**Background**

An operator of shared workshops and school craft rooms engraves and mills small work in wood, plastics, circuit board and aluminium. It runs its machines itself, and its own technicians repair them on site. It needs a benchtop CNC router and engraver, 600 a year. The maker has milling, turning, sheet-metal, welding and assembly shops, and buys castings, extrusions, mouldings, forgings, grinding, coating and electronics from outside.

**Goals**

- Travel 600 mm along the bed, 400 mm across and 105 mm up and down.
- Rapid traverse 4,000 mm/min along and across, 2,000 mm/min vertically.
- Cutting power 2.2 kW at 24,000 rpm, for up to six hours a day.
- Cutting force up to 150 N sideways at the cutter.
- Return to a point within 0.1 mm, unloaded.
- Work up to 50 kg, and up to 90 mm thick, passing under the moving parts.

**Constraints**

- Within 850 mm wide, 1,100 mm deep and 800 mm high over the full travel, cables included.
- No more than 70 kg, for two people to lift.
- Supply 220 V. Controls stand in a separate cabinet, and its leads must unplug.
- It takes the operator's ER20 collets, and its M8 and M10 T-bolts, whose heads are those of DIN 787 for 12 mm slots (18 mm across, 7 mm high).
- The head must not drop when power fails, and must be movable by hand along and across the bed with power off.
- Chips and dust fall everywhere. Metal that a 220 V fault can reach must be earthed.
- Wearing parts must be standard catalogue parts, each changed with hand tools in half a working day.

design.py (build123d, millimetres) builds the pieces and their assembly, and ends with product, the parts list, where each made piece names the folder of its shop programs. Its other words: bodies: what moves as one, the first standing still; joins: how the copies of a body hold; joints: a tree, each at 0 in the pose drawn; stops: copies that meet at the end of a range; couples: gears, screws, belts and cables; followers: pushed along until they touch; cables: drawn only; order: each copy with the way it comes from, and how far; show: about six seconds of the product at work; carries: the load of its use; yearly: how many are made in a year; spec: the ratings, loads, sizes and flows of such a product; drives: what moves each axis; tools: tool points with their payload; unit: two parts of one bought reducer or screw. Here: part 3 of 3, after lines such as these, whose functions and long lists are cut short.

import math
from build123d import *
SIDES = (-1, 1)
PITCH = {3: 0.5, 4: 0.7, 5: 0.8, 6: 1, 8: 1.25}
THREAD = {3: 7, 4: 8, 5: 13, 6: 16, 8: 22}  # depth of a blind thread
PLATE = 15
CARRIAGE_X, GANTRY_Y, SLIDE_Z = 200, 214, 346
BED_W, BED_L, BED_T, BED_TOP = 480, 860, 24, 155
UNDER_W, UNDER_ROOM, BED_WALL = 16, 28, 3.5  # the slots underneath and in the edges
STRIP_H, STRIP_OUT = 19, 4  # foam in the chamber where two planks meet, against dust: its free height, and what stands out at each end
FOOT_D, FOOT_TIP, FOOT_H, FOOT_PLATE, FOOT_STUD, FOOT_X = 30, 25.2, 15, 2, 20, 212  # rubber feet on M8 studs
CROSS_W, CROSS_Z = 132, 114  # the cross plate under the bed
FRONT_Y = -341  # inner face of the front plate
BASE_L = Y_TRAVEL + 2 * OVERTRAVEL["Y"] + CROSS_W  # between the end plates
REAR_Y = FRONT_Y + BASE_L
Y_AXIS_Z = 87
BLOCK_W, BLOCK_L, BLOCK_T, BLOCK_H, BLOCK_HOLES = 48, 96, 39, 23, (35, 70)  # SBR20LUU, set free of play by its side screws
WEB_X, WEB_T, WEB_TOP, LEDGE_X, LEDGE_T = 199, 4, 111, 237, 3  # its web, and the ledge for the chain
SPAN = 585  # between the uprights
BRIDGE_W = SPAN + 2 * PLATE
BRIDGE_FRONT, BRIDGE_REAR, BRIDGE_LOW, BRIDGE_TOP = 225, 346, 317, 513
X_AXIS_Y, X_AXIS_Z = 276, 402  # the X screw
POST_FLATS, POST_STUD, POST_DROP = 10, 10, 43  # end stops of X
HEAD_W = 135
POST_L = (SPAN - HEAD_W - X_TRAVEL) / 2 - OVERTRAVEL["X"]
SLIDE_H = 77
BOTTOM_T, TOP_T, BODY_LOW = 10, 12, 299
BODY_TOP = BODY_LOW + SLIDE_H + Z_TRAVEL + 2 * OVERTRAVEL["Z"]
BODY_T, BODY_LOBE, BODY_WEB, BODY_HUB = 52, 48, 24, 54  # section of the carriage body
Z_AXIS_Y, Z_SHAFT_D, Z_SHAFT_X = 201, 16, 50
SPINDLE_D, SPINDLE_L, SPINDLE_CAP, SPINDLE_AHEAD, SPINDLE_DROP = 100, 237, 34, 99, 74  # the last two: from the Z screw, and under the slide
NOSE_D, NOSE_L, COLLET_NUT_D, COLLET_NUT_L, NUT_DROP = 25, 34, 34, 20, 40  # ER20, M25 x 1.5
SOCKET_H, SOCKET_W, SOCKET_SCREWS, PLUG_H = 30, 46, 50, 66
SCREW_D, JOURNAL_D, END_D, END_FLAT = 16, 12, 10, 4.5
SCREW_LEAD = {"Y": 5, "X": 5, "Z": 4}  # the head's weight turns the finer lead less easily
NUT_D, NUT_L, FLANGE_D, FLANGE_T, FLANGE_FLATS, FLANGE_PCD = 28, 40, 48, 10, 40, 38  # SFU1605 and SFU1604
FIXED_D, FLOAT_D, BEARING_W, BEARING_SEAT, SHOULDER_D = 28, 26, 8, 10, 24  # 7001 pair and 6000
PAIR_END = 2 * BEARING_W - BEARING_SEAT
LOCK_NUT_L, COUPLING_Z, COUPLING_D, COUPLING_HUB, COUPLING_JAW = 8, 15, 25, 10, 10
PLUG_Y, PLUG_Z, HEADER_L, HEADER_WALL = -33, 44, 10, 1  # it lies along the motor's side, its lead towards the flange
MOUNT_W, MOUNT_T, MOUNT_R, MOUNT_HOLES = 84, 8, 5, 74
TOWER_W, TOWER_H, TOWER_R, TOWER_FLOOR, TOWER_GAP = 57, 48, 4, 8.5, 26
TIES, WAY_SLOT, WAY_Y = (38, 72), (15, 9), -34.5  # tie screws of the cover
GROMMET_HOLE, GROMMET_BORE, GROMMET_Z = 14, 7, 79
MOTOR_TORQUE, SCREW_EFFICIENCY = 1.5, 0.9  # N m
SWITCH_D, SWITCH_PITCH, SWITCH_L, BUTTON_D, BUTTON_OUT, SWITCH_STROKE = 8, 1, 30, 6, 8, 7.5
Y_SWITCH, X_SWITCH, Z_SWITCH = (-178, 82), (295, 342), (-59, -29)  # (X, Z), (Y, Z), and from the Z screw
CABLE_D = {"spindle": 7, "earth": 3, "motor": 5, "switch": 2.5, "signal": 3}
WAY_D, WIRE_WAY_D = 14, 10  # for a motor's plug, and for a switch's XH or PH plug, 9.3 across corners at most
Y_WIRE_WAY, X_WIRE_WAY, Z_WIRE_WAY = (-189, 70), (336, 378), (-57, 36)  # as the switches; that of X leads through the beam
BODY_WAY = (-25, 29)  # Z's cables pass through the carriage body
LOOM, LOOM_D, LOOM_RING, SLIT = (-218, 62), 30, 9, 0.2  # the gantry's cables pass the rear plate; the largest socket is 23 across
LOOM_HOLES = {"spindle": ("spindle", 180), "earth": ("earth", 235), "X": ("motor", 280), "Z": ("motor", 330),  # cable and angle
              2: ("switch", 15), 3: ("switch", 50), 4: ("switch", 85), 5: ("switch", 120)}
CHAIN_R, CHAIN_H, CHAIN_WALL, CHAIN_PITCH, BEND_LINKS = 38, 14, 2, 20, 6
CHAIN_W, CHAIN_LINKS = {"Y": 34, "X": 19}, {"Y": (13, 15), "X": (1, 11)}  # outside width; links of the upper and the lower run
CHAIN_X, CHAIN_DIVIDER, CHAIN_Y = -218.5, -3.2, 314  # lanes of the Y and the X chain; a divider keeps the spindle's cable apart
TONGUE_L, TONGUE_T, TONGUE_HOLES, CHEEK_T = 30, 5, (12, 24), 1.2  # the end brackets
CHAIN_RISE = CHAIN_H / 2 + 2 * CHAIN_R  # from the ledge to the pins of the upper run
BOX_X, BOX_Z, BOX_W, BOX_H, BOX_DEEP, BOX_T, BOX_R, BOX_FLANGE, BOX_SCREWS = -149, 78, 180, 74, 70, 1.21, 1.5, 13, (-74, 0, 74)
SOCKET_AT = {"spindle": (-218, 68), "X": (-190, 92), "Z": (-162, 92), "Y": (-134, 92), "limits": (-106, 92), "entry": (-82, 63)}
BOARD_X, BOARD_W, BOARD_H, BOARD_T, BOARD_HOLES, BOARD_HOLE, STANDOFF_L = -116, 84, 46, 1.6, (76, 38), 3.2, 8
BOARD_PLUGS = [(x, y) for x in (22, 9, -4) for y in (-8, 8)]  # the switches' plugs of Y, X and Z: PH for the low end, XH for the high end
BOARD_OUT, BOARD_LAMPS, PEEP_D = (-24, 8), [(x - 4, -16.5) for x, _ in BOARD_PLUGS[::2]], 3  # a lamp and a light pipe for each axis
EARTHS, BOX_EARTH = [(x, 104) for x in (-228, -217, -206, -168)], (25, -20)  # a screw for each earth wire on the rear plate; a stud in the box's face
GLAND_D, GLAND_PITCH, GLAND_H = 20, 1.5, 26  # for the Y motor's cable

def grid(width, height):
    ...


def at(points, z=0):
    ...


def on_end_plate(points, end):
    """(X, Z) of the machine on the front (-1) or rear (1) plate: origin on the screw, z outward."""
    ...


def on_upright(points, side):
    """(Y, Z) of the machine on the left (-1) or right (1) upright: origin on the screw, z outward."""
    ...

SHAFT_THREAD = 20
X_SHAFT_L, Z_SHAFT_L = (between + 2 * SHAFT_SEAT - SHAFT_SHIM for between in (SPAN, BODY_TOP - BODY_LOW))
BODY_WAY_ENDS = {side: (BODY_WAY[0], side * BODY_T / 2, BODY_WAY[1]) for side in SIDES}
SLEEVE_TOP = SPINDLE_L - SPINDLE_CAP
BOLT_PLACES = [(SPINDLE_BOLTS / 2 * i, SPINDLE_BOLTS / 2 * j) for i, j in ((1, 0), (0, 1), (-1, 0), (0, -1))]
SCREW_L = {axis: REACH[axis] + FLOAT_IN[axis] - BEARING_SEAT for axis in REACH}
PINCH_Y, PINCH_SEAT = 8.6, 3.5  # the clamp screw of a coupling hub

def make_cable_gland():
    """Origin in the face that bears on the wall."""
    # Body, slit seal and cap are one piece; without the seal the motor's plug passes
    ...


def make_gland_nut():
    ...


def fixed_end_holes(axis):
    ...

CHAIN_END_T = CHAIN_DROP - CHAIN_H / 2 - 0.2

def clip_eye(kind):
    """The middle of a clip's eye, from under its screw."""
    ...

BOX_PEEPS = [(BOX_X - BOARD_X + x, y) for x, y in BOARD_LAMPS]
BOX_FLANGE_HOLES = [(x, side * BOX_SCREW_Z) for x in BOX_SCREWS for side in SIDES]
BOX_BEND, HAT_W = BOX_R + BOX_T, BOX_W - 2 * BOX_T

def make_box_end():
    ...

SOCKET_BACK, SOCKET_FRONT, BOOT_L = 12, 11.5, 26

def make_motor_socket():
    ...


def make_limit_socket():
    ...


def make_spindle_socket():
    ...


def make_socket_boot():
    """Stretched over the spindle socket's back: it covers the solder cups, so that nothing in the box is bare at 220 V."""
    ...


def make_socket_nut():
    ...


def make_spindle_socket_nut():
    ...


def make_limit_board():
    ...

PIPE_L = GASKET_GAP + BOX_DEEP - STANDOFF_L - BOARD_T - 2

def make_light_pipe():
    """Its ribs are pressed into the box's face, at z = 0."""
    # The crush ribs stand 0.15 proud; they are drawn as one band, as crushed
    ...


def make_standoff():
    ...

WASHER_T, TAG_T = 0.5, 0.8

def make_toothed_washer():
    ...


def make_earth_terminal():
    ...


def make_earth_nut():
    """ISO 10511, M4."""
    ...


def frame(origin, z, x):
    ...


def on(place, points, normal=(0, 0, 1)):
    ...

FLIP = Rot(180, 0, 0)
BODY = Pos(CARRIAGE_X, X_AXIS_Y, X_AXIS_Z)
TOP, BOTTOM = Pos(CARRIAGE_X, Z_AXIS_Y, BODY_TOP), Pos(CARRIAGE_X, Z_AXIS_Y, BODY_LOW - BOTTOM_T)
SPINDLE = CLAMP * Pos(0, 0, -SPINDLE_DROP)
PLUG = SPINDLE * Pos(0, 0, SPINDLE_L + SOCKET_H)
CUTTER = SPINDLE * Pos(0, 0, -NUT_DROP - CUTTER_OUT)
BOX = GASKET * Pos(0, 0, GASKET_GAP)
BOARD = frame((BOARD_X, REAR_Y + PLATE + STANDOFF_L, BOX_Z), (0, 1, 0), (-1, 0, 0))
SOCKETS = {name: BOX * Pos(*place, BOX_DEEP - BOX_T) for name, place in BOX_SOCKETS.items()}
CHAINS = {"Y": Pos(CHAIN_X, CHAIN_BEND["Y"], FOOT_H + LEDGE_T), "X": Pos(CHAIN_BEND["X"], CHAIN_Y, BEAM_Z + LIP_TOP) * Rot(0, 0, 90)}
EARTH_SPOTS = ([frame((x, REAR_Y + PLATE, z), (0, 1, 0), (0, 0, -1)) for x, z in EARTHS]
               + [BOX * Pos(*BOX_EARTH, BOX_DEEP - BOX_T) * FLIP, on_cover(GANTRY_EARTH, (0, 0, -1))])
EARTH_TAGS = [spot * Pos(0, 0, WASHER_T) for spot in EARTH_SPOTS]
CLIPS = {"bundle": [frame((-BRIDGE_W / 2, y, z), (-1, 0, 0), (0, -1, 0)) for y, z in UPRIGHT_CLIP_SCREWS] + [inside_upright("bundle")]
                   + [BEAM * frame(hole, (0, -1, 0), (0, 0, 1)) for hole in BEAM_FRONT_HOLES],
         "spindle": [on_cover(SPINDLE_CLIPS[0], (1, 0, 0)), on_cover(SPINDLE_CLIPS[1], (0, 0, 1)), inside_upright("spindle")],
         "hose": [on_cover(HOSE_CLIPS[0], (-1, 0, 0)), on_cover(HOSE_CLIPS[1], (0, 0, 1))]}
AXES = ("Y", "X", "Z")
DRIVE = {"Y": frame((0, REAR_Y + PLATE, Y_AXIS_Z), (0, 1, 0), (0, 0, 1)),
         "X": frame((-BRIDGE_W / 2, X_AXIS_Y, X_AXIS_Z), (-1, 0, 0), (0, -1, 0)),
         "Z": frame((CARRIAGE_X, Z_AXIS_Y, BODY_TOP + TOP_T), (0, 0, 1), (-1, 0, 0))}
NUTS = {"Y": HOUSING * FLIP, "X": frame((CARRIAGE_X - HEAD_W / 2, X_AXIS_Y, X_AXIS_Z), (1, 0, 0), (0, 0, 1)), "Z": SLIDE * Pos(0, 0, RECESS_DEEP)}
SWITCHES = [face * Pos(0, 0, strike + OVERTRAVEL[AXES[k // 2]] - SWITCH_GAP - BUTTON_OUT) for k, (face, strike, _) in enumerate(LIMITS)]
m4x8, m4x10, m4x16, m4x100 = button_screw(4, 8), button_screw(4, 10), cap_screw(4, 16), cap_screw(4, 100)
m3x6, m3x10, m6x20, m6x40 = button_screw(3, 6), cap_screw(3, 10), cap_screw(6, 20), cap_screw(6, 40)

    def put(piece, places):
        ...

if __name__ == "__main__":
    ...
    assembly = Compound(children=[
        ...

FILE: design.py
        *put(make_box_end(), [BOX * frame((x, 0, 0), (1, 0, 0), (0, 1, 0)) for x in (HAT_W / 2, -BOX_W / 2)]),  # Box end
        *put(m4x10, on(BOX, at(BOX_FLANGE_HOLES, BOX_T))),  # Box screw
        SOCKETS["entry"] * Pos(0, 0, BOX_T) * make_cable_gland(),  # Cable gland-1
        SOCKETS["entry"] * FLIP * make_gland_nut(),  # Gland nut-1
        *put(make_motor_socket(), [SOCKETS[axis] for axis in AXES]),  # Motor socket
        SOCKETS["limits"] * make_limit_socket(),  # Limit socket-1
        *put(make_socket_nut(), [SOCKETS[name] * Pos(0, 0, BOX_T) for name in (*AXES, "limits")]),  # Socket nut
        SOCKETS["spindle"] * make_spindle_socket(),  # Spindle socket-1
        SOCKETS["spindle"] * Pos(0, 0, BOX_T) * make_spindle_socket_nut(),  # Spindle socket nut-1
        SOCKETS["spindle"] * make_socket_boot(),  # Socket boot-1
        *put(make_light_pipe(), on(BOX, at(BOX_PEEPS, BOX_DEEP))),  # Light pipe
        BOARD * make_limit_board(),  # Limit board-1
        *put(make_standoff(), on(BOARD, at(grid(*BOARD_HOLES), -STANDOFF_L))),  # Standoff
        *put(m3x6, on(BOARD, at(grid(*BOARD_HOLES), BOARD_T))),  # Board screw
        *put(make_toothed_washer(), EARTH_SPOTS),  # Toothed washer
        *put(make_earth_terminal(), EARTH_TAGS),  # Earth terminal
        *put(m4x8, [tag * Pos(0, 0, TAG_T) for tag in EARTH_TAGS[:4]]),  # Earth screw
        BOX * Pos(*BOX_EARTH, BOX_DEEP) * m4x10,  # Earth stud-1
        EARTH_TAGS[4] * Pos(0, 0, TAG_T) * make_earth_nut(),  # Earth nut-1
        EARTH_TAGS[5] * Pos(0, 0, TAG_T) * m4x10,  # Gantry earth screw-1
    ])


# ---------------------------------------------------------------- the product

def copies(name, count, first=1):
    return [f"{name}-{k}" for k in range(first, first + count)]


def of(axis, name, count=1):
    """The copies of a shared drive piece that belong to one axis."""
    return copies(name, count, AXES.index(axis) * count + 1)


def made(folder, material, finish, *threads):
    return {"folder": folder, "material": material, "finish": finish, **({"threads": list(threads)} if threads else {})}


def bought(name, material, finish, grams, *threads, **more):
    return {"bought": name, "material": material, "finish": finish, "grams": grams, **({"threads": list(threads)} if threads else {}), **more}


def thread(male, d, pitch, start, end, x=0, y=0):
    return {"male": male, "d": d, "pitch": pitch, "from": [x, y, start], "to": [x, y, end]}


def switch_thread(place, thickness=PLATE):
    return thread(False, SWITCH_D, SWITCH_PITCH, 0, thickness, *place)


def shaft_threads(size, length):
    return thread(False, size, PITCH[size], 0, SHAFT_THREAD), thread(False, size, PITCH[size], length, length - SHAFT_THREAD)


def screw_set(axis, grams, nut="standard nut"):
    lead = SCREW_LEAD[axis]
    name = f"ball screw and nut 16 x {lead}, thread {SCREW_L[axis]} long, C7, {nut}, ends machined"
    ball = thread(True, SCREW_D, lead, -BEARING_SEAT, -BEARING_SEAT - SCREW_L[axis])
    return {f"{axis} ball screw": bought(name, "bearing steel", "bright steel", grams, ball, thread(True, JOURNAL_D, 1, COUPLING_Z - 0.5, PAIR_END - 1)),
            f"{axis} ball nut": bought(name, "bearing steel", "grey steel", 220, thread(False, SCREW_D, lead, -FLANGE_T, NUT_L))}


def tongue_threads(axis):
    return [thread(False, 4, PITCH[4], 0, TONGUE_T, x, y) for x, y in fixed_end_holes(axis)]


def screws(size, finish, *names):
    return {name: {"bought": size, "finish": finish} for name in names}


BAR, PROFILE, SHEET = "aluminium 6061-T6", "aluminium 6063-T6", "aluminium 5052-H32"
ANODISED, BLACK_ANODISED = "anodised aluminium", "black anodised"
SPINDLE_UNIT = "water-cooled spindle motor 100 mm, 2.2 kW, 220 V, 8 A, 400 Hz, 24000 rpm, ER20"
STEPPER_UNIT = "NEMA stepper motor 23, 56 x 64, D shaft 8, 3 A, 1.5 N m, with keyed Micro-Fit plug, 5 A"
COUPLING_UNIT = "jaw coupling 25 x 30, clamp hubs, bores 8 and 10, 5 N m"
SWITCH_UNIT = f"plunger limit switch M8 x 1, stroke {SWITCH_STROKE}, normally closed, 24 V 1 A, with lead"
BEARING_UNIT = "angular contact ball bearing 7001A, 12 x 28 x 8, sealed, matched back to back"
FOOT_UNIT = "rubber foot with stud 30 x 15, M8 x 20, 40 kg"
CHAIN_UNIT = {axis: f"nylon drag chain {CHAIN_H} x {CHAIN_W[axis]}, radius {CHAIN_R}, {sum(links) + BEND_LINKS} links that snap open, with end brackets"
              for axis, links in CHAIN_LINKS.items()}
PLUG_UNIT = "circular power plug 28 mm, 4 contacts, 500 V, 25 A"
PINCH_THREAD = {"male": False, "d": 3, "pitch": PITCH[3], "from": [-0.5, PINCH_Y, COUPLING_HUB / 2], "to": [-9, PINCH_Y, COUPLING_HUB / 2]}

pieces = {
    "Wide plank": made("wide_plank", PROFILE, ANODISED),
    "Narrow plank": made("narrow_plank", PROFILE, ANODISED),
    "Front plate": made("front_plate", BAR, ANODISED, switch_thread(*on_end_plate([Y_SWITCH], -1))),
    "Rear plate": made("rear_plate", BAR, ANODISED, switch_thread(*on_end_plate([Y_SWITCH], 1))),
    "Side member": made("side_member", PROFILE, ANODISED),
    "Cross plate": made("cross_plate", BAR, ANODISED),
    "Nut housing": made("nut_housing", BAR, ANODISED),
    "Left upright": made("left_upright", BAR, ANODISED, switch_thread(*on_upright([X_SWITCH], -1))),
    "Right upright": made("right_upright", BAR, ANODISED, switch_thread(*on_upright([X_SWITCH], 1))),
    "Bridge beam": made("bridge_beam", PROFILE, BLACK_ANODISED),
    "Bridge panel": made("bridge_panel", SHEET, ANODISED),
    "Bridge cover": made("bridge_cover", SHEET, "#d9dbe4 paint"),
    "Carriage body": made("carriage_body", PROFILE, ANODISED),
    "Bush spacer": made("bush_spacer", BAR, "aluminium"),
    "Top plate": made("top_plate", BAR, ANODISED, switch_thread(Z_SWITCH, TOP_T)),
    "Bottom plate": made("bottom_plate", BAR, ANODISED, switch_thread(Z_SWITCH, BOTTOM_T)),
    "Z shield": made("z_shield", SHEET, ANODISED),
    "Z slide": made("z_slide", PROFILE, ANODISED),
    "Clamp cap": made("clamp_cap", PROFILE, ANODISED),
    "Motor mount": made("motor_mount", BAR, BLACK_ANODISED),
    "Motor sleeve": made("motor_sleeve", PROFILE, BLACK_ANODISED),
    "Motor cap": made("motor_cap", "ABS", "black plastic"),
    "Hand knob": made("hand_knob", BAR, ANODISED),
    "Connector box": made("connector_box", "steel DC01", "black paint"),
    "Box end": made("box_end", "steel DC01", "black paint"),
    "Box gasket": made("box_gasket", "foam", "black rubber"),
    "Limit board": made("limit_board", "FR4", "green plastic"),
    "Y rail": bought(f"supported shaft SBR20, {BASE_L - 1} long, hardened and chromed", "bearing steel", "bright steel", 2400),
    "Y block": bought("open linear ball bearing block SBR20LUU, 1400 N", "aluminium", "aluminium", 400,
                      *[thread(False, 6, 1, 0, -13, x, y) for x, y in grid(*BLOCK_HOLES)]),
    "X shaft": bought(f"hardened and ground shaft 20 h6 x {X_SHAFT_L} +-0.2, M8 in both ends", "bearing steel", "dark grey steel", 1450, *shaft_threads(8, X_SHAFT_L)),
    "Z shaft": bought(f"hardened chromed shaft 16 h6 x {Z_SHAFT_L} +-0.2, M6 in both ends", "bearing steel", "chrome", 300, *shaft_threads(6, Z_SHAFT_L)),
    "X shaft shim": bought("shim ring 14 x 20 x 0.5, steel, DIN 988", "steel strip, cold rolled", "steel", 0.62),
    "Z shaft shim": bought("shim ring 10 x 16 x 0.5, steel, DIN 988", "steel strip, cold rolled", "steel", 0.48),
    "X bush": bought("linear ball bush 20 x 32 x 42, standard, 882 N", "bearing steel", "ground steel", 87),
    "Z bush": bought("compact linear ball bush KH1630, 16 x 24 x 30, sealed, 890 N", "bearing steel", "ground steel", 28),
    "X bush ring": bought("bore circlip DIN 472 32 x 1.2, groove 33.7 x 1.3", "spring steel", "blackened spring steel", 2.3, flexible=True),
    "Screw ring": bought("shaft circlip DIN 471 10 x 1, groove 9.6 x 1.1", "spring steel", "blackened spring steel", 0.4, flexible=True),
    **screw_set("Y", 1130), **screw_set("X", 910), **screw_set("Z", 305, "preloaded nut, drag 0.03 N m"),
    "Fixed inner ring": bought(BEARING_UNIT, "bearing steel", "ground steel", 7),
    "Fixed outer ring": bought(BEARING_UNIT, "bearing steel", "ground steel", 16),
    "Shim": bought("shim ring 20 x 28 x 0.5, steel, DIN 988", "steel strip, cold rolled", "steel", 1.18),
    "Floating inner ring": {"bought": "BEARING 6000"},
    "Floating outer ring": {"bought": "BEARING 6000"},
    "Lock nut": bought("ball screw lock nut M12 x 1, with nylon locking patch", "steel C45", "blackened steel", 7, thread(False, JOURNAL_D, 1, 0, LOCK_NUT_L)),
    "Screw hub": bought(COUPLING_UNIT, "aluminium", "aluminium", 13, PINCH_THREAD),
    "Motor hub": bought(COUPLING_UNIT, "aluminium", "aluminium", 14, PINCH_THREAD),
    "Spider": bought(COUPLING_UNIT, "TPU", "red plastic", 2.4),
    "Stepper": bought(STEPPER_UNIT, "laminated steel", "black paint", 620),
    "Stepper rotor": bought(STEPPER_UNIT, "laminated steel", "ground steel", 260),
    "Motor plug": bought(STEPPER_UNIT, "PA6", "black plastic", 0.8),
    "Spindle housing": bought(SPINDLE_UNIT, "stainless steel 304", "stainless steel", 2400,
                              *[thread(False, 5, PITCH[5], SLEEVE_TOP, SLEEVE_TOP - THREAD[5] - 1, x, y) for x, y in BOLT_PLACES]),
    "Spindle cap": bought(SPINDLE_UNIT, "aluminium", "chrome", 560, thread(True, 28, 1.5, SPINDLE_L + SOCKET_H, SPINDLE_L + SOCKET_H - 8)),
    "Water fitting": bought(SPINDLE_UNIT, "brass", "chrome", 30),
    "Spindle stator": bought(SPINDLE_UNIT, "laminated steel", "copper", 2200),
    "Spindle front bearing": bought(SPINDLE_UNIT, "bearing steel", "ground steel", 75),
    "Spindle rear bearing": bought(SPINDLE_UNIT, "bearing steel", "ground steel", 30),
    "Spindle rotor": bought(SPINDLE_UNIT, "alloy steel 42CrMo4", "ground steel", 1400, thread(True, NOSE_D, 1.5, -NOSE_L, -NOSE_L + 16)),
    "Collet": bought("spring collet ER20, 6 mm, clamping", "spring steel", "ground steel", 42),
    "Collet nut": bought("collet nut ER20, M25 x 1.5", "alloy steel 42CrMo4", "blackened steel", 62, thread(False, NOSE_D, 1.5, 4 - NUT_DROP, COLLET_NUT_L - NUT_DROP)),
    "Cutter": bought("engraving cutter 6 x 55, 60 degrees, hardened and ground", "high-speed steel", "ground steel", 10.5),

    "Spindle plug": bought(PLUG_UNIT, "zinc alloy", "chrome", 85, thread(False, 28, 1.5, -8, 0)),
    "Plug boot": bought(PLUG_UNIT, "rubber", "black rubber", 5),
    "Seam strip": bought(f"soft closed-cell EPDM foam strip {UNDER_ROOM} x {STRIP_H}, {BED_L + 2 * STRIP_OUT} long", "foam", "black rubber", 70, flexible=True),
    "Foot": bought(FOOT_UNIT, "rubber", "black rubber", 9.36),
    "Foot stud": bought(FOOT_UNIT, "zinc steel", "zinc steel", 16.27, thread(True, 8, PITCH[8], 0, FOOT_STUD)),
    "Stop post": bought(f"steel hexagon pillar M6 x {POST_L:g}, with stud", "zinc steel", "zinc steel", 11.8,
                        thread(True, 6, PITCH[6], 0, -POST_STUD), thread(False, 6, PITCH[6], POST_L, POST_L - 12)),
    "Loom grommet": bought(f"barbed cable entry plug for a {LOOM_D} mm hole, slit, for {len(LOOM_HOLES)} cables", "rubber", "black rubber", 11),
    "Lead grommet": bought(f"barbed cable entry plug for a {WIRE_WAY_D} mm hole, slit, for one cable", "rubber", "black rubber", 1.5),
    "Motor grommet": bought(f"rubber grommet for a {GROMMET_HOLE} mm hole, {GROMMET_HOLE} x {GROMMET_BORE}, slit, 2 mm panel", "rubber", "black rubber", 1.2, flexible=True),
    "Blind grommet": bought(f"rubber grommet, blind, for a {GROMMET_HOLE} mm hole, 2 mm panel", "rubber", "black rubber", 1.2, flexible=True),
    "Socket boot": bought("insulating boot for a 20 mm circular socket", "rubber", "black rubber", 3.2),
    "Cable gland": bought("nylon gland M20 x 1.5 with slit reducing seal, for a cable of 4 to 10", "PA6", "black plastic", 10, thread(True, GLAND_D, GLAND_PITCH, 0, -9)),
    "Gland nut": bought("nylon lock nut M20 x 1.5", "PA6", "black plastic", 1.85, thread(False, GLAND_D, GLAND_PITCH, 0, 6)),
    "Limit switch": bought(SWITCH_UNIT, "brass", "nickel", 8, thread(True, SWITCH_D, SWITCH_PITCH, 0, -SWITCH_L)),
    "Limit button": bought(SWITCH_UNIT, "acetal", "#d0142c plastic", 0.4),
    "Limit nut": bought("panel nut M8 x 1", "brass", "nickel", 1.3, thread(False, SWITCH_D, SWITCH_PITCH, 0, 3)),
    "Drag chain": bought(CHAIN_UNIT["Y"], "PA6", "black plastic", 130, *tongue_threads("Y")),
    "Chain end": bought(CHAIN_UNIT["Y"], "PA6", "black plastic", 9, *[thread(False, 4, PITCH[4], 0, -CHAIN_END_T, 0, y) for y in TONGUE_HOLES]),
    "Bridge chain": bought(CHAIN_UNIT["X"], "PA6", "black plastic", 45, *tongue_threads("X")),
    "Bridge chain end": bought(CHAIN_UNIT["X"], "PA6", "black plastic", 4.3),
    "Cable clip": bought("nylon P-clip 8 mm, 10 wide, M4, white", "PA6", "white plastic", 0.75, flexible=True),
    "Beam clip": bought("nylon P-clip 8 mm, 10 wide, M4, black", "PA6", "black plastic", 0.75, flexible=True),
    "Spindle clip": bought("nylon P-clip 7 mm, 10 wide, M4, white", "PA6", "white plastic", 0.7, flexible=True),
    "Hose clip": bought("nylon P-clip 16 mm, 10 wide, M4, white", "PA6", "white plastic", 1.1, flexible=True),
    "Motor socket": bought("keyed circular socket 16 mm, 4 pins, 5 A", "zinc alloy", "nickel", 12, thread(True, 16, 1, 0, SOCKET_FRONT)),
    "Limit socket": bought("keyed circular socket 16 mm, 5 pins, 5 A", "zinc alloy", "nickel", 12, thread(True, 16, 1, 0, SOCKET_FRONT)),
    "Spindle socket": bought("keyed circular socket 20 mm, 4 pins, 250 V, 10 A", "zinc alloy", "nickel", 18, thread(True, 20, 1, 0, SOCKET_FRONT)),
    "Socket nut": bought("panel nut M16 x 1", "brass", "nickel", 1.4, thread(False, 16, 1, 0, 2)),
    "Spindle socket nut": bought("panel nut M20 x 1", "brass", "nickel", 3, thread(False, 20, 1, 0, 2.5)),
    "Standoff": bought("board pillar M3 x 8, with stud", "brass", "brass", 1.7,
                       thread(True, 3, PITCH[3], 0, -6), thread(False, 3, PITCH[3], STANDOFF_L, STANDOFF_L - 6)),
    "Light pipe": bought(f"light pipe 3 x {PIPE_L:.0f}, with crush ribs for a 3 mm hole", "PC", "clear", 0.46),
    "Toothed washer": bought("toothed lock washer DIN 6797 A 4.3", "spring steel", "zinc steel", 0.11),
    "Earth terminal": bought("crimp ring terminal M4, 1.5-2.5 mm2", "copper", "tin", 0.8),
    **screws("ISO4762 M6x20", "stainless steel", "Side screw", "Cross screw", "Upright screw"),
    **screws("ISO4762 M6x20", "blackened steel", "Z shaft screw"),
    **screws("ISO4762 M6x40", "blackened steel", "Clamp screw"),
    **screws("ISO7380 M6x16", "stainless steel", "Bed screw"),
    **screws("ISO7380 M8x20", "stainless steel", "X shaft screw"),
    **screws("ISO4762 M5x12", "stainless steel", "Rail screw"),
    **screws("ISO4762 M5x16", "stainless steel", "Carriage screw", "Mount screw", "Motor screw"),
    **screws("ISO4762 M5x40", "blackened steel", "Spindle bolt"),
    **screws("ISO4762 M5x20", "stainless steel", "Nut screw"),
    **screws("ISO4762 M4x16", "stainless steel", "Chain screw"),
    **screws("ISO4762 M4x100", "stainless steel", "Tie screw"),
    **screws("ISO4762 M3x10", "blackened steel", "Hub screw"),
    **screws("ISO7380 M5x10", "dark grey steel", "Panel screw", "Cover screw"),
    **screws("ISO7380 M4x8", "stainless steel", "Shield screw", "Ledge screw", "Bridge chain screw", "Clip screw", "Earth screw"),
    **screws("ISO7380 M4x10", "stainless steel", "Rear clip screw", "Box screw", "Earth stud", "Gantry earth screw"),
    **screws("ISO10511 M4", "stainless steel", "Earth nut"),
    **screws("ISO7380 M3x6", "stainless steel", "Board screw"),
    **screws("ISO4026 M5x6", "blackened steel", "Set screw"),
    **screws("ISO2338 6x16", "ground steel", "Side dowel", "Upright dowel", "Carriage dowel"),
}


def drive_fixed(axis):
    return (of(axis, "Fixed outer ring", 2) + of(axis, "Shim") + of(axis, "Floating outer ring") + of(axis, "Motor mount") + of(axis, "Mount screw", 4) + of(axis, "Stepper")
            + of(axis, "Motor plug") + of(axis, "Motor screw", 4) + of(axis, "Motor sleeve") + of(axis, "Motor cap") + of(axis, "Tie screw", 4) + grommet_of(axis))


def grommet_of(axis):
    return ["Blind grommet-1"] if axis == "Z" else of(axis, "Motor grommet")


def coupling_of(axis):
    return of(axis, "Screw hub") + of(axis, "Spider") + of(axis, "Motor hub")


def drive_turning(axis):
    knob = [] if axis == "Z" else of(axis, "Hand knob") + of(axis, "Set screw")
    return ([f"{axis} ball screw-1"] + of(axis, "Fixed inner ring", 2) + of(axis, "Floating inner ring") + of(axis, "Screw ring") + of(axis, "Lock nut")
            + coupling_of(axis) + of(axis, "Hub screw", 2) + of(axis, "Stepper rotor") + knob)


def nut_of(axis):
    return [f"{axis} ball nut-1"] + of(axis, "Nut screw", 6)


def switches_of(axis):
    return of(axis, "Limit switch", 2) + of(axis, "Limit nut", 2)


SPINDLE_FIXED = (["Spindle housing-1", "Spindle cap-1", "Spindle stator-1", "Spindle rear bearing-1"] + copies("Spindle front bearing", 2)
                 + copies("Water fitting", 2))
BUTTONS = ["front button", "rear button", "left button", "right button", "lower button", "upper button"]
CARRIER, MOVER = {"Y": "base", "X": "gantry", "Z": "carriage"}, {"Y": "gantry", "X": "carriage", "Z": "slide"}
STRIKER = {"Y": "Y block-1", "X": "Carriage body-1", "Z": "Z slide-1"}

bodies = {
    "base": ["Rear plate-1"],
    "gantry": (["Cross plate-1", "Nut housing-1", "Left upright-1", "Right upright-1", "Bridge beam-1", "Bridge panel-1", "Bridge cover-1", "Chain end-1", "Bridge chain-1"]
               + copies("Y block", 2) + copies("Cross screw", 12) + copies("Upright screw", 14) + copies("Upright dowel", 4) + copies("Panel screw", 4)
               + copies("Cover screw", 6) + copies("X shaft", 2) + copies("X shaft shim", 2) + copies("X shaft screw", 4) + copies("Stop post", 2)
               + copies("Chain screw", 2) + copies("Ledge screw", 2, 3) + copies("Cable clip", 3) + copies("Beam clip", 2) + copies("Spindle clip", 3)
               + copies("Hose clip", 2) + copies("Clip screw", 6) + copies("Rear clip screw", 4) + ["Toothed washer-6", "Earth terminal-6", "Gantry earth screw-1"]
               + nut_of("Y") + drive_fixed("X") + switches_of("X")),
    "carriage": (["Carriage body-1", "Top plate-1", "Bottom plate-1", "Z shield-1", "Bridge chain end-1"] + copies("Bridge chain screw", 2)
                 + copies("X bush", 4) + copies("Bush spacer", 2) + copies("X bush ring", 4) + copies("Carriage screw", 8) + copies("Carriage dowel", 4)
                 + copies("Z shaft", 2) + copies("Z shaft shim", 2) + copies("Z shaft screw", 4) + copies("Shield screw", 4)
                 + nut_of("X") + drive_fixed("Z") + switches_of("Z")),
    "slide": (["Z slide-1", "Clamp cap-1", "Spindle plug-1", "Plug boot-1"] + copies("Z bush", 4) + copies("Clamp screw", 5)
              + nut_of("Z") + SPINDLE_FIXED + copies("Spindle bolt", 4)),
    "spindle": ["Spindle rotor-1", "Collet-1", "Collet nut-1", "Cutter-1"],
    **{f"{axis} screw": drive_turning(axis) for axis in AXES},
    **{name: [f"Limit button-{k + 1}"] for k, name in enumerate(BUTTONS)},
}

# The screws of the gantry, the carriage and the drives, the stop posts and the knobs' set screws go in with medium threadlocker.
joins = ([[dowel, f"Side member-{k}", "press"] for k in (1, 2) for dowel in copies("Side dowel", 4, 4 * k - 3)]
         + [[f"Upright dowel-{k}", "Cross plate-1", "press"] for k in range(1, 5)]
         + [[f"Carriage dowel-{k}", "Carriage body-1", "press"] for k in range(1, 5)]
         + [[bush, "Z slide-1", "press"] for bush in copies("Z bush", 4)]
         + [[end, "Connector box-1", "weld"] for end in copies("Box end", 2)]  # TIG, one unbroken seam each
         + [[pipe, "Connector box-1", "press"] for pipe in copies("Light pipe", 3)]
         + [[*of(axis, "Screw hub"), f"{axis} ball screw-1", "clamp"] for axis in AXES]
         + [[*of(axis, "Motor hub"), *of(axis, "Stepper rotor"), "clamp"] for axis in AXES]
         + [[*of(axis, "Screw ring"), f"{axis} ball screw-1", "snap"] for axis in AXES]
         + [[plug, "Rear plate-1", "press"] for plug in ("Loom grommet-1", "Lead grommet-1")]
         + [["Socket boot-1", "Spindle socket-1", "press"], ["Clamp cap-1", "Spindle housing-1", "clamp"]]
         + [["Collet-1", "Cutter-1", "clamp"]])  # the nut drives the collet up the spindle's taper, which shuts it on the cutter


def point(place, x=0, y=0, z=0):
    return [round(v, 3) for v in (place * Pos(x, y, z)).position]


def way(place, x=0, y=0, z=1):
    return [round(v, 3) for v in (place * Pos(x, y, z)).position - place.position]


# From hard stop to hard stop; the controller keeps the overtravel clear of each, and has 600 x 400 x 105
X_STOP = (SPAN - HEAD_W) / 2 - POST_L
TRAVEL = {"Y": (FRONT_Y + CROSS_W / 2 - GANTRY_Y, REAR_Y - CROSS_W / 2 - GANTRY_Y),
          "X": (-X_STOP - CARRIAGE_X, X_STOP - CARRIAGE_X),
          "Z": (BODY_LOW - SLIDE_Z, BODY_TOP - SLIDE_H - SLIDE_Z)}
ALONG = {"Y": [0, 1, 0], "X": [1, 0, 0], "Z": [0, 0, 1]}
END_STOPS = {"Y": (("Cross plate-1", "Front plate-1"), ("Cross plate-1", "Rear plate-1")),
             "X": (("Carriage body-1", "Stop post-1"), ("Carriage body-1", "Stop post-2")),
             "Z": (("Z slide-1", "Bottom plate-1"), ("Z slide-1", "Top plate-1"))}
SPEED = {"Y": 4000, "X": 4000, "Z": 2000}  # mm a minute
# N; half of it is left at cutting speed, a third at rapid traverse
HOLDING_THRUST = {axis: MOTOR_TORQUE * 2 * math.pi * SCREW_EFFICIENCY / (lead / 1000) for axis, lead in SCREW_LEAD.items()}

joints = ([{"name": axis, "type": "slide", "on": CARRIER[axis], "moves": MOVER[axis], "at": point(NUTS[axis]), "axis": ALONG[axis], "range": list(TRAVEL[axis])} for axis in AXES]
          + [{"name": "spindle", "type": "hinge", "on": "slide", "moves": "spindle", "at": point(SPINDLE), "axis": [0, 0, -1]}]
          + [{"name": f"{axis} screw", "type": "hinge", "on": CARRIER[axis], "moves": f"{axis} screw", "at": point(DRIVE[axis]), "axis": ALONG[axis]} for axis in AXES]
          + [{"name": name, "type": "slide", "on": CARRIER[AXES[k // 2]], "moves": name, "at": point(SWITCHES[k]), "axis": way(SWITCHES[k], z=-1),
              "range": [0, SWITCH_STROKE]} for k, name in enumerate(BUTTONS)])

# ---------------------------------------------------------------- cables

UP, DOWN, LEFT, RIGHT, FRONT, REAR = [0, 0, 1], [0, 0, -1], [-1, 0, 0], [1, 0, 0], [0, -1, 0], [0, 1, 0]
# Each cable's place across a chain and out from its middle line, and in a clip; a number stands for that switch's lead
LANES = {"spindle": (-11, 0), "earth": (-5.7, 0), "X": (0.3, 0), "Z": (5.6, 0), 2: (10, 1.5), 3: (10, -1.5), 4: (13, 1.5), 5: (13, -1.5)}
BRIDGE_LANES = {"Z": (4.5, 0), 4: (-0.5, 0), 5: (-4.5, 0)}
BUNDLE = {"spindle": (0, 0), "earth": (2.5, 0), "X": (-1.5, 0), "Z": (-1.5, 0), 2: (1.3, 2.4), 3: (1.3, -2.4), 4: (1.3, 2.4), 5: (1.3, -2.4)}
DROP_X, DROP_Y = -SPAN / 2 + 18, GANTRY_Y + CROSS_W / 2 + 22  # where the gantry's cables pass behind the cross plate, beside the bed
CHAIN_HIGH = FOOT_H + LEDGE_T + CHAIN_RISE


def via(body, place, direction):
    return [body, [round(v, 2) for v in place], list(direction)]


def in_clip(k, lane, sense):
    kind = "spindle" if lane == "spindle" else "bundle"
    (x, z), (across, rise) = clip_eye(kind), BUNDLE[lane]
    return via("gantry", point(CLIPS[kind][k], x + across, 0, z + rise), sense)


def round_the_chain(axis, across, out):
    """From the moving bracket to the fixed one."""
    chain, body, r, middle = CHAINS[axis], CARRIER[axis], CHAIN_R + out, CHAIN_H / 2 + CHAIN_R
    upper, lower = (links * CHAIN_PITCH for links in CHAIN_LINKS[axis])
    inward, outward = way(chain, 0, -1, 0), way(chain, 0, 1, 0)
    return [via(MOVER[axis], point(chain, across, upper + 10, middle + r), inward), via(body, point(chain, across, 0, middle + r), inward),
            via(body, point(chain, across, -r, middle), DOWN), via(body, point(chain, across, 0, middle - r), outward),
            *[via(body, point(chain, across, lower + y, middle - r + 1.5), outward) for y in (0, TONGUE_L)]]


def loom_hole(lane, y):
    angle = math.radians(LOOM_HOLES[lane][1])
    return via("base", (LOOM[0] + LOOM_RING * math.cos(angle), y, LOOM[1] + LOOM_RING * math.sin(angle)), REAR)


def to_the_box(lane):
    """Round the Y chain, and through the rear plate."""
    return [*round_the_chain("Y", *LANES[lane]), loom_hole(lane, REAR_Y - 5), loom_hole(lane, REAR_Y + PLATE + 2)]


def behind_cross_plate(lane):
    across, out = LANES[lane]
    return [via("gantry", (DROP_X + across, DROP_Y + out, CROSS_Z + 22), DOWN),
            via("gantry", (DROP_X + across + 12, DROP_Y - 30, CHAIN_HIGH + out), (0.6, -0.8, 0)), *to_the_box(lane)]


def down_the_upright(lane):
    """By the two clips outside the left upright, and under its foot."""
    across, out = LANES[lane]
    clip = in_clip(1, lane, DOWN)
    x, y, z = clip[1]
    return [in_clip(0, lane, DOWN), via("gantry", (x - 10, y + 4, z + 65), DOWN), clip,
            via("gantry", (x, y, CROSS_Z + 4), DOWN), via("gantry", (x + 24, y - 4, CHAIN_HIGH + out - 7), RIGHT),
            via("gantry", (CHAIN_X + across - 26, y - 16, CHAIN_HIGH + out - 5), (0.8, -0.6, 0)), *to_the_box(lane)]


def across_the_bridge(lane):
    """Through the carriage body, round the X chain, along the beam, and down inside the left upright."""
    across, out = BRIDGE_LANES[lane]
    return [*[via("carriage", point(BODY, x - across, y, z), REAR) for x, y, z in BODY_WAY_ENDS.values()], *round_the_chain("X", across, out),
            in_clip(3, lane, LEFT), in_clip(4, lane, LEFT), in_clip(2, lane, DOWN), *behind_cross_plate(lane)]


def to_socket(name):
    return [via("base", point(SOCKETS[name], z=z), REAR) for z in (-BOOT_L, -SOCKET_BACK)]


def out_of_boot(x, y):
    return [via("base", point(SOCKETS["spindle"], x, y, z), FRONT) for z in (-SOCKET_BACK, -BOOT_L)]


def to_board(k):
    x, y, z = point(BOARD, *BOARD_PLUGS[k], BOARD_T)
    return [via("base", (x - 22, y + 24 + k, z), RIGHT), via("base", (x, y + 8, z), FRONT), via("base", (x, y, z), FRONT)]


def from_switch(k, straight):
    return [via(CARRIER[AXES[k // 2]], point(SWITCHES[k], z=-SWITCH_L - extra), way(SWITCHES[k], z=-1)) for extra in (0, straight)]


def from_z_switch(k, plate, outside, sense):
    """Round outside the carriage's plate, in through it, and on between the panel and the carriage body."""
    x, y = Z_WIRE_WAY
    return [*from_switch(k, 2), via("carriage", point(plate, x, (y + Z_SWITCH[1]) / 2, outside - 24 * sense[2]), REAR),
            *[via("carriage", point(plate, x, y, outside + z * sense[2]), sense) for z in (0, 16)],
            via("carriage", point(BODY, BODY_WAY[0], Z_AXIS_Y + y - X_AXIS_Y, BODY_WAY[1] - 14 * sense[2]), (0.4, 0, 0.9 * sense[2]))]


def from_motor(axis):
    return [via(CARRIER[axis], point(DRIVE[axis], 0, PLUG_Y, TOWER_H + PLUG_Z), way(DRIVE[axis], z=-1))]


def out_of_sleeve(axis):
    return [*from_motor(axis), via(CARRIER[axis], point(DRIVE[axis], 0, -MOUNT_W / 2 - 4, GROMMET_Z), way(DRIVE[axis], 0, -1, 0))]


def from_tag(k, body="base"):
    return [via(body, point(EARTH_TAGS[k], 15, 0, 2.2), way(EARTH_TAGS[k], 1, 0, 0))]


def to_tag(k):
    """Back to the rear plate, and up into a terminal."""
    x, y, z = point(EARTH_TAGS[k], 15, 0, 2.2)
    return [via("base", (x, y + 12, z - 10), FRONT), via("base", (x, y, z), UP)]


def cable(kind, *legs, finish="black rubber"):
    return {"d": CABLE_D[kind], "finish": finish, "through": [stop for leg in legs for stop in leg]}


def earth_wire(*legs):
    return cable("earth", *legs, finish="green plastic")


plug_x, plug_y, plug_z = point(PLUG, z=PLUG_H)
gland_x, gland_y, gland_z = point(SOCKETS["entry"], z=BOX_T + GLAND_H)
box_middle = REAR_Y + PLATE + BOX_DEEP / 2

# Supply rails. The console is a cabinet of its own, with the mains fuse and switch; its leads plug into the connector box.
#   24 V, 14.6 A, from the console's 350 W supply to its stepper drivers (set to 3 A a phase, 4.2 A at the crest):
#     Y, X and Z stepper, each from its Micro-Fit plug (5 A a contact, crimps for 0.5 mm2) by a 4 x 0.5 mm2 chain cable
#     to its own GX16-4 socket (5 A a pin). The chains bend these cables at 7.6 diameters; they are rated for 7.5.
#   220 V, three phases, 0 to 400 Hz, 8 A, from the console's 2.2 kW inverter:
#     spindle, by a screened 4 x 0.75 mm2 TPE chain cable (12 A) to the GX20-4 socket (10 A a pin).
#     The Y chain bends it at 5.4 diameters; it is rated for 5.
#   Earth, from pin 4 of that socket by one 1.5 mm2 lead to the rear plate, where each wire has a screw of its own:
#     that lead, the spindle's earth core with its screen, a lead through the Y chain to the bridge, and a lead to the box.
#   24 V, 30 mA, from the same supply, by the GX16-5 socket and a resettable 100 mA fuse to the limit board:
#     six normally closed switches, each by a 2 x 0.08 mm2 lead; an axis's two lie in series before its input.
#     The high end's lead takes the 24 V by an XH plug (3 A); the low end's feeds the input by a smaller PH plug (2 A).
#   There are no brakes, encoders or fans. The inverter guards the spindle against overload, and its relay runs the pump.
#   The console's stop button ends the steps and has the inverter brake the spindle, while the drivers still hold;
#     then its timed relay cuts the drivers' 24 V and the inverter's enable, and shorts the Z motor's windings.
#   Without power the head's 95 N turn the Z screw with 0.054 N m, against 0.04 of detent, 0.02 of the bearings
#   and, until its preload wears away, 0.03 of the nut.
# The pump and its two 8 mm hoses come loose. From the spindle's fittings the hoses follow its cable over the bridge,
# lie in the cover's two wide clips, and leave to the left, clear of the bed.
# The sockets' nuts lie outside the box, so that it lifts off them and leaves them on their cables.
cables = [
    cable("spindle", [via("slide", (plug_x, plug_y, plug_z - 16), UP), via("slide", (plug_x, plug_y, plug_z), UP),
                      via("slide", (plug_x - 22, plug_y + 34, plug_z + 29), (-0.5, 0.85, 0.1)), via("slide", (plug_x - 56, plug_y + 130, plug_z + 3), (-0.22, 0.87, -0.44)),
                      via("gantry", (104, BRIDGE_REAR + 36, BRIDGE_TOP - 10), (-0.4, 0.4, -0.8)), in_clip(0, "spindle", DOWN), in_clip(1, "spindle", LEFT),
                      via("gantry", (-BED_W / 2 + 8, BRIDGE_REAR + 6, BRIDGE_LOW + 4), (-0.8, -0.2, -0.55)),
                      via("gantry", (DROP_X + 12, DROP_Y + 16, BRIDGE_LOW - 34), (-0.45, -0.65, -0.6)), in_clip(2, "spindle", DOWN)],
          behind_cross_plate("spindle"), to_socket("spindle")),
    cable("motor", out_of_sleeve("Y"), [via("base", (gland_x + 20, gland_y + 4, Y_AXIS_Z), REAR), via("base", (gland_x + 10, gland_y + 20, gland_z + 12), (-0.64, 0, -0.77)),
                                        via("base", (gland_x, gland_y + 4, gland_z), FRONT), via("base", (gland_x, gland_y - 42, gland_z), FRONT),
                                        via("base", (SOCKET_AT["limits"][0], box_middle - 8, BOX_Z), (-0.87, 0, 0.5))], to_socket("Y")),
    cable("motor", out_of_sleeve("X"), [via("gantry", (-BRIDGE_W / 2 - 62, X_AXIS_Y, BRIDGE_LOW + 21), (1, 0, -0.15)),
                                        via("gantry", (-BRIDGE_W / 2 - 26, X_AXIS_Y - 3, BRIDGE_LOW + 14), (1, 0, -0.2))], down_the_upright("X"), to_socket("X")),
    cable("motor", from_motor("Z"), [via("carriage", point(DRIVE["Z"], 0, WAY_Y, z), DOWN) for z in (20, -TOP_T)],
          [via("carriage", point(BODY, BODY_WAY[0], -BODY_T / 2 - 17, BODY_WAY[1] + 20), (-0.45, 0, -0.9))], across_the_bridge("Z"), to_socket("Z")),
    cable("switch", from_switch(0, 4), [via("base", (Y_WIRE_WAY[0], y, Y_WIRE_WAY[1]), REAR) for y in (FRONT_Y - PLATE - 2, REAR_Y + PLATE + 2)], to_board(0)),
    cable("switch", from_switch(1, 4), to_board(1)),
    cable("switch", from_switch(2, 4), down_the_upright(2), to_board(2)),
    cable("switch", from_switch(3, 9), [via("gantry", (side * (BRIDGE_W / 2 + 2), *X_WIRE_WAY), LEFT) for side in SIDES[::-1]],
          [via("gantry", (-BRIDGE_W / 2 - 14, X_WIRE_WAY[0] - 8, X_WIRE_WAY[1] - 24), (0, -0.5, -0.87))], down_the_upright(3), to_board(3)),
    cable("switch", from_z_switch(4, BOTTOM, 0, UP), across_the_bridge(4), to_board(4)),
    cable("switch", from_z_switch(5, TOP, TOP_T, DOWN), across_the_bridge(5), to_board(5)),
    cable("signal", [via("base", point(BOARD, *BOARD_OUT, BOARD_T), REAR)], to_socket("limits"), finish="grey plastic"),
    earth_wire(out_of_boot(0, 5), to_tag(0)),  # from pin 4
    earth_wire(out_of_boot(-4, 3), to_tag(1)),  # the spindle's core and screen, from where its sheath ends
    earth_wire(from_tag(5, "gantry"), [via("gantry", point(EARTH_TAGS[5], 28, 0, 2.2), DOWN), via("gantry", (DROP_X, BRIDGE_REAR - 14, BRIDGE_LOW - 6), (-0.55, -0.83, 0)),
                                       in_clip(2, "earth", DOWN)],
               behind_cross_plate("earth"), [via("base", (EARTHS[2][0] - 8, box_middle - 8, LOOM[1] + 4), (0.55, 0, 0.83))], to_tag(2)),
    earth_wire(from_tag(4), [via("base", (EARTHS[2][0] + 6, box_middle + 18, LOOM[1]), FRONT)], to_tag(3)),
]


# ---------------------------------------------------------------- order of assembly

def step(names, direction=None, travel=40):
    names = [names] if isinstance(names, str) else names
    return {"put": names, **({"from": list(direction), "travel": travel} if direction else {})}


def group(name, *steps):
    return {"group": name, "steps": list(steps)}


def side_steps(k):
    """The rail is pushed against its kerb while it is screwed down."""
    return group(f"side {k}", step(f"Side member-{k}"), step(copies("Side dowel", 2, 4 * k - 3), FRONT), step(copies("Side dowel", 2, 4 * k - 1), REAR),
                 step(f"Y rail-{k}", UP), step(copies("Rail screw", 10, 10 * k - 9), UP), step(f"Y block-{k}", REAR, 240))


def switch_steps(k):
    """The switch is screwed in from the plate's outer side, where its lead is. Its nut goes on over the button: afterwards, or on Z before."""
    switch, nut, inward, outward = [f"Limit switch-{k}", f"Limit button-{k}"], f"Limit nut-{k}", way(SWITCHES[k - 1]), way(SWITCHES[k - 1], z=-1)
    if k > 4:
        return [group(f"switch {k}", step(switch), step(nut, inward)), step(f"@switch {k}", outward)]
    return [step(switch, outward, 50), step(nut, inward)]


def bearing_steps(axis):
    out = way(DRIVE[axis])
    return [*[step([inner, outer], out) for inner, outer in zip(of(axis, "Fixed inner ring", 2), of(axis, "Fixed outer ring", 2))],
            step(of(axis, "Shim"), out), step(of(axis, "Motor mount"), out), step(of(axis, "Mount screw", 4), out, 60)]


def far_end_steps(axis):
    out = way(DRIVE[axis], z=-1)
    knob = [] if axis == "Z" else [step(of(axis, "Hand knob"), out), step(of(axis, "Set screw"), way(DRIVE[axis], 1, 0, 0), 20)]
    return [step(of(axis, "Floating inner ring") + of(axis, "Floating outer ring"), out, 50), step(of(axis, "Screw ring"), out), *knob]


def motor_steps(axis):
    out = way(DRIVE[axis])
    return [step(of(axis, "Lock nut"), out, 60), step(coupling_of(axis), out, 50), step(of(axis, "Stepper") + of(axis, "Stepper rotor") + of(axis, "Motor plug"), out),
            step(of(axis, "Motor screw", 4), out, 80), step(of(axis, "Hub screw", 2), way(DRIVE[axis], 1, 0, 0), 50),
            group(f"{axis} sleeve", step(of(axis, "Motor sleeve")), step(grommet_of(axis), way(DRIVE[axis], 0, -1, 0), 15)),
            step(f"@{axis} sleeve", out, 110), step(of(axis, "Motor cap"), out), step(of(axis, "Tie screw", 4), out, 120)]


def clip_steps(clips, screws, direction):
    return [step(clips, direction, 30), step(screws, direction, 30)]


def earth_steps(count, first, direction, travel=40):
    return [step(copies(name, count, first), direction, travel) for name in ("Toothed washer", "Earth terminal")]


order = [
    step("Rear plate-1"), *switch_steps(2), *bearing_steps("Y"),
    side_steps(1), side_steps(2), step("@side 1", FRONT, 120), step("@side 2", FRONT, 120), step(copies("Side screw", 6, 7), REAR),
    group("Y screw", step(["Y ball screw-1", "Y ball nut-1"]), step("Nut housing-1", REAR, 260)),
    step("@Y screw", FRONT, 800),
    group("front", step("Front plate-1"), *switch_steps(1)), step("@front", FRONT, 80), step(copies("Side screw", 6), FRONT),
    *far_end_steps("Y"), *motor_steps("Y"),
    *[step([f"Foot-{k}", f"Foot stud-{k}"], DOWN) for k in range(1, 5)],
    step(["Drag chain-1", "Chain end-1"], LEFT), step(copies("Ledge screw", 2), DOWN),
    group("cross", step("Cross plate-1"), step(copies("Upright dowel", 2), LEFT), step(copies("Upright dowel", 2, 3), RIGHT)),
    step("@cross", UP), step(copies("Cross screw", 12), UP), step(copies("Chain screw", 2), UP),
    step(of("Y", "Nut screw", 6), FRONT),  # last, once the rails have placed the housing and the screw has placed the nut

    group("slide", step("Z slide-1"), step(copies("Z bush", 2), DOWN), step(copies("Z bush", 2, 3), UP),
          step(["Z ball screw-1", "Z ball nut-1"], DOWN, 200), step(of("Z", "Nut screw", 6), DOWN)),
    group("top", step("Top plate-1"), *switch_steps(6), *bearing_steps("Z")),
    group("bottom", step("Bottom plate-1"), *switch_steps(5), step(copies("Z shaft shim", 2), UP)),
    group("head", step("Carriage body-1"), step(copies("X bush ring", 2), LEFT), step(copies("X bush", 2), RIGHT, 150), step(copies("Bush spacer", 2), RIGHT, 110),
          step(copies("X bush", 2, 3), RIGHT, 60), step(copies("X bush ring", 2, 3), RIGHT),
          step(copies("Carriage dowel", 2), DOWN), step(copies("Carriage dowel", 2, 3), UP),
          step("@bottom", DOWN), step(copies("Carriage screw", 4), DOWN), step(copies("Z shaft", 2), UP, 200), step(copies("Z shaft screw", 2), DOWN),
          step("@slide", UP, 220), step("@top", UP, 60), step(copies("Carriage screw", 4, 5), UP), step(copies("Z shaft screw", 2, 3), UP),
          *far_end_steps("Z"), *motor_steps("Z"), step("Z shield-1", DOWN, 220), step(copies("Shield screw", 4), FRONT),
          step(["X ball screw-1", "X ball nut-1"], LEFT, 220), step(of("X", "Nut screw", 6), LEFT),
          step(["Bridge chain-1", "Bridge chain end-1"], REAR), step(copies("Bridge chain screw", 2), REAR)),

    group("left", step("Left upright-1"), step("Stop post-1", RIGHT), *switch_steps(3), *bearing_steps("X"),
          *clip_steps(copies("Cable clip", 2), copies("Clip screw", 2), LEFT), *clip_steps(["Cable clip-3", "Spindle clip-3"], ["Clip screw-3", "Clip screw-6"], RIGHT)),
    step("@left", LEFT, 60), step(copies("Upright screw", 4), LEFT),
    step(copies("X shaft shim", 2), RIGHT), step(copies("X shaft", 2), RIGHT, 620), step(copies("X shaft screw", 2), LEFT),
    step("@head", RIGHT, 660),
    group("right", step("Right upright-1"), step("Stop post-2", LEFT), *switch_steps(4)),
    step("@right", RIGHT, 80), step(copies("Upright screw", 4, 8), RIGHT),
    group("beam", step("Bridge beam-1"), *clip_steps(copies("Beam clip", 2), copies("Clip screw", 2, 4), FRONT)), step("@beam", REAR, 60),
    step(copies("Upright screw", 3, 5), LEFT), step(copies("Upright screw", 3, 12), RIGHT), step(copies("X shaft screw", 2, 3), RIGHT), step(copies("Ledge screw", 2, 3), DOWN),
    *far_end_steps("X"), *motor_steps("X"),

    step("Wide plank-1", FRONT, 900), step("Wide plank-2", FRONT, 900), step("Narrow plank-1", FRONT, 900), step(copies("Bed screw", 12), UP),
    step(copies("Seam strip", 2), FRONT, 900),  # pulled through wet with soapy water
    group("spindle", step(SPINDLE_FIXED + ["Spindle rotor-1"]), step(copies("Spindle bolt", 4), UP, 60),
          step("Collet-1", DOWN), step("Collet nut-1", DOWN), step("Cutter-1", DOWN)),
    step("@spindle", FRONT, 80), step("Clamp cap-1", FRONT, 80), step(copies("Clamp screw", 5), FRONT, 60), step(["Spindle plug-1", "Plug boot-1"], UP),

    step(copies("Standoff", 4), REAR), step("Limit board-1", REAR), step(copies("Board screw", 4), REAR),
    step(["Loom grommet-1", "Lead grommet-1"], REAR), *earth_steps(4, 1, REAR), step(copies("Earth screw", 4), REAR),
    group("box", step("Connector box-1"), step("Box end-1", LEFT), step("Box end-2", RIGHT),
          step(copies("Motor socket", 3) + ["Limit socket-1", "Spindle socket-1"], FRONT, 90), step(copies("Socket nut", 4) + ["Spindle socket nut-1"], REAR),
          step("Socket boot-1", FRONT, 90), step("Cable gland-1", REAR), step("Gland nut-1", FRONT, 90),
          step("Earth stud-1", REAR), *earth_steps(1, 5, FRONT, 90), step("Earth nut-1", FRONT, 90), step(copies("Light pipe", 3), REAR, 70)),
    step("Box gasket-1", REAR), step("@box", REAR, 90), step(copies("Box screw", 6), REAR, 90),
    step("Bridge panel-1", LEFT, 640), step(copies("Panel screw", 4), FRONT),
    step("Bridge cover-1", REAR, 120), step(copies("Cover screw", 2), UP), step(copies("Cover screw", 4, 3), REAR),
    *clip_steps(copies("Spindle clip", 2) + copies("Hose clip", 2), copies("Rear clip screw", 4), REAR),
    *earth_steps(1, 6, REAR), step("Gantry earth screw-1", REAR),
]

product = {
    "name": "Benchtop CNC router 6040, 2.2 kW",
    "yearly": 600,
    "pieces": pieces,
    "bodies": bodies,
    "joins": joins,
    "joints": joints,
    "stops": [{"joint": axis, "at": end, "between": list(pair)} for axis in AXES for end, pair in zip(TRAVEL[axis], END_STOPS[axis])],
    "couples": [{"follows": f"{axis} screw", "drive": axis, "ratio": -360 / SCREW_LEAD[axis], "between": [f"{axis} ball screw-1", f"{axis} ball nut-1"], "unit": True} for axis in AXES],
    "followers": [{"joint": name, "between": [f"Limit button-{k + 1}", STRIKER[AXES[k // 2]]], "toward": -1} for k, name in enumerate(BUTTONS)],  # by the switch's own spring
    "drives": [{"joint": axis, "by": of(axis, "Stepper") + of(axis, "Stepper rotor"), "rated": round(HOLDING_THRUST[axis] / 2), "peak": round(HOLDING_THRUST[axis]),
                "speed": round(SPEED[axis] / 60, 1)} for axis in AXES]
              + [{"joint": "spindle", "by": ["Spindle stator-1", "Spindle rotor-1"], "rated": 0.88, "peak": 1.3, "speed": 24000 * 6}],
    "tools": [{"on": "Cutter-1", "at": point(CUTTER), "payload_kg": 0.5}],  # a router lifts nothing; this allows for its largest cutter
    "cables": cables,
    "order": order,
    "carries": [{"on": ["Wide plank-2"], "newtons": 500}],
    "show": [{"move": {"Z": 55, "spindle": 720}, "seconds": 0.6},
             {"move": {"X": -370, "Y": -60, "spindle": 2520}, "seconds": 1.3},
             {"move": {"Z": -44, "spindle": 3600}, "seconds": 0.7},
             {"move": {"Y": -440, "spindle": 5400}, "seconds": 1.2, "steady": True},
             {"move": {"X": -30, "spindle": 7200}, "seconds": 1.1, "steady": True},
             {"move": {"X": -200, "Y": -200, "spindle": 8640}, "seconds": 0.9, "steady": True},
             {"move": {"X": 0, "Y": 0, "Z": 0, "spindle": 9720}, "seconds": 1}],
    "spec": {"grams": 57000, "volts": 220, "watts": 2200,
             "loads": [{"on": "Cutter-1", "newtons": 150, "way": [1, 0, 0], "at": point(CUTTER, z=10)}]},
}
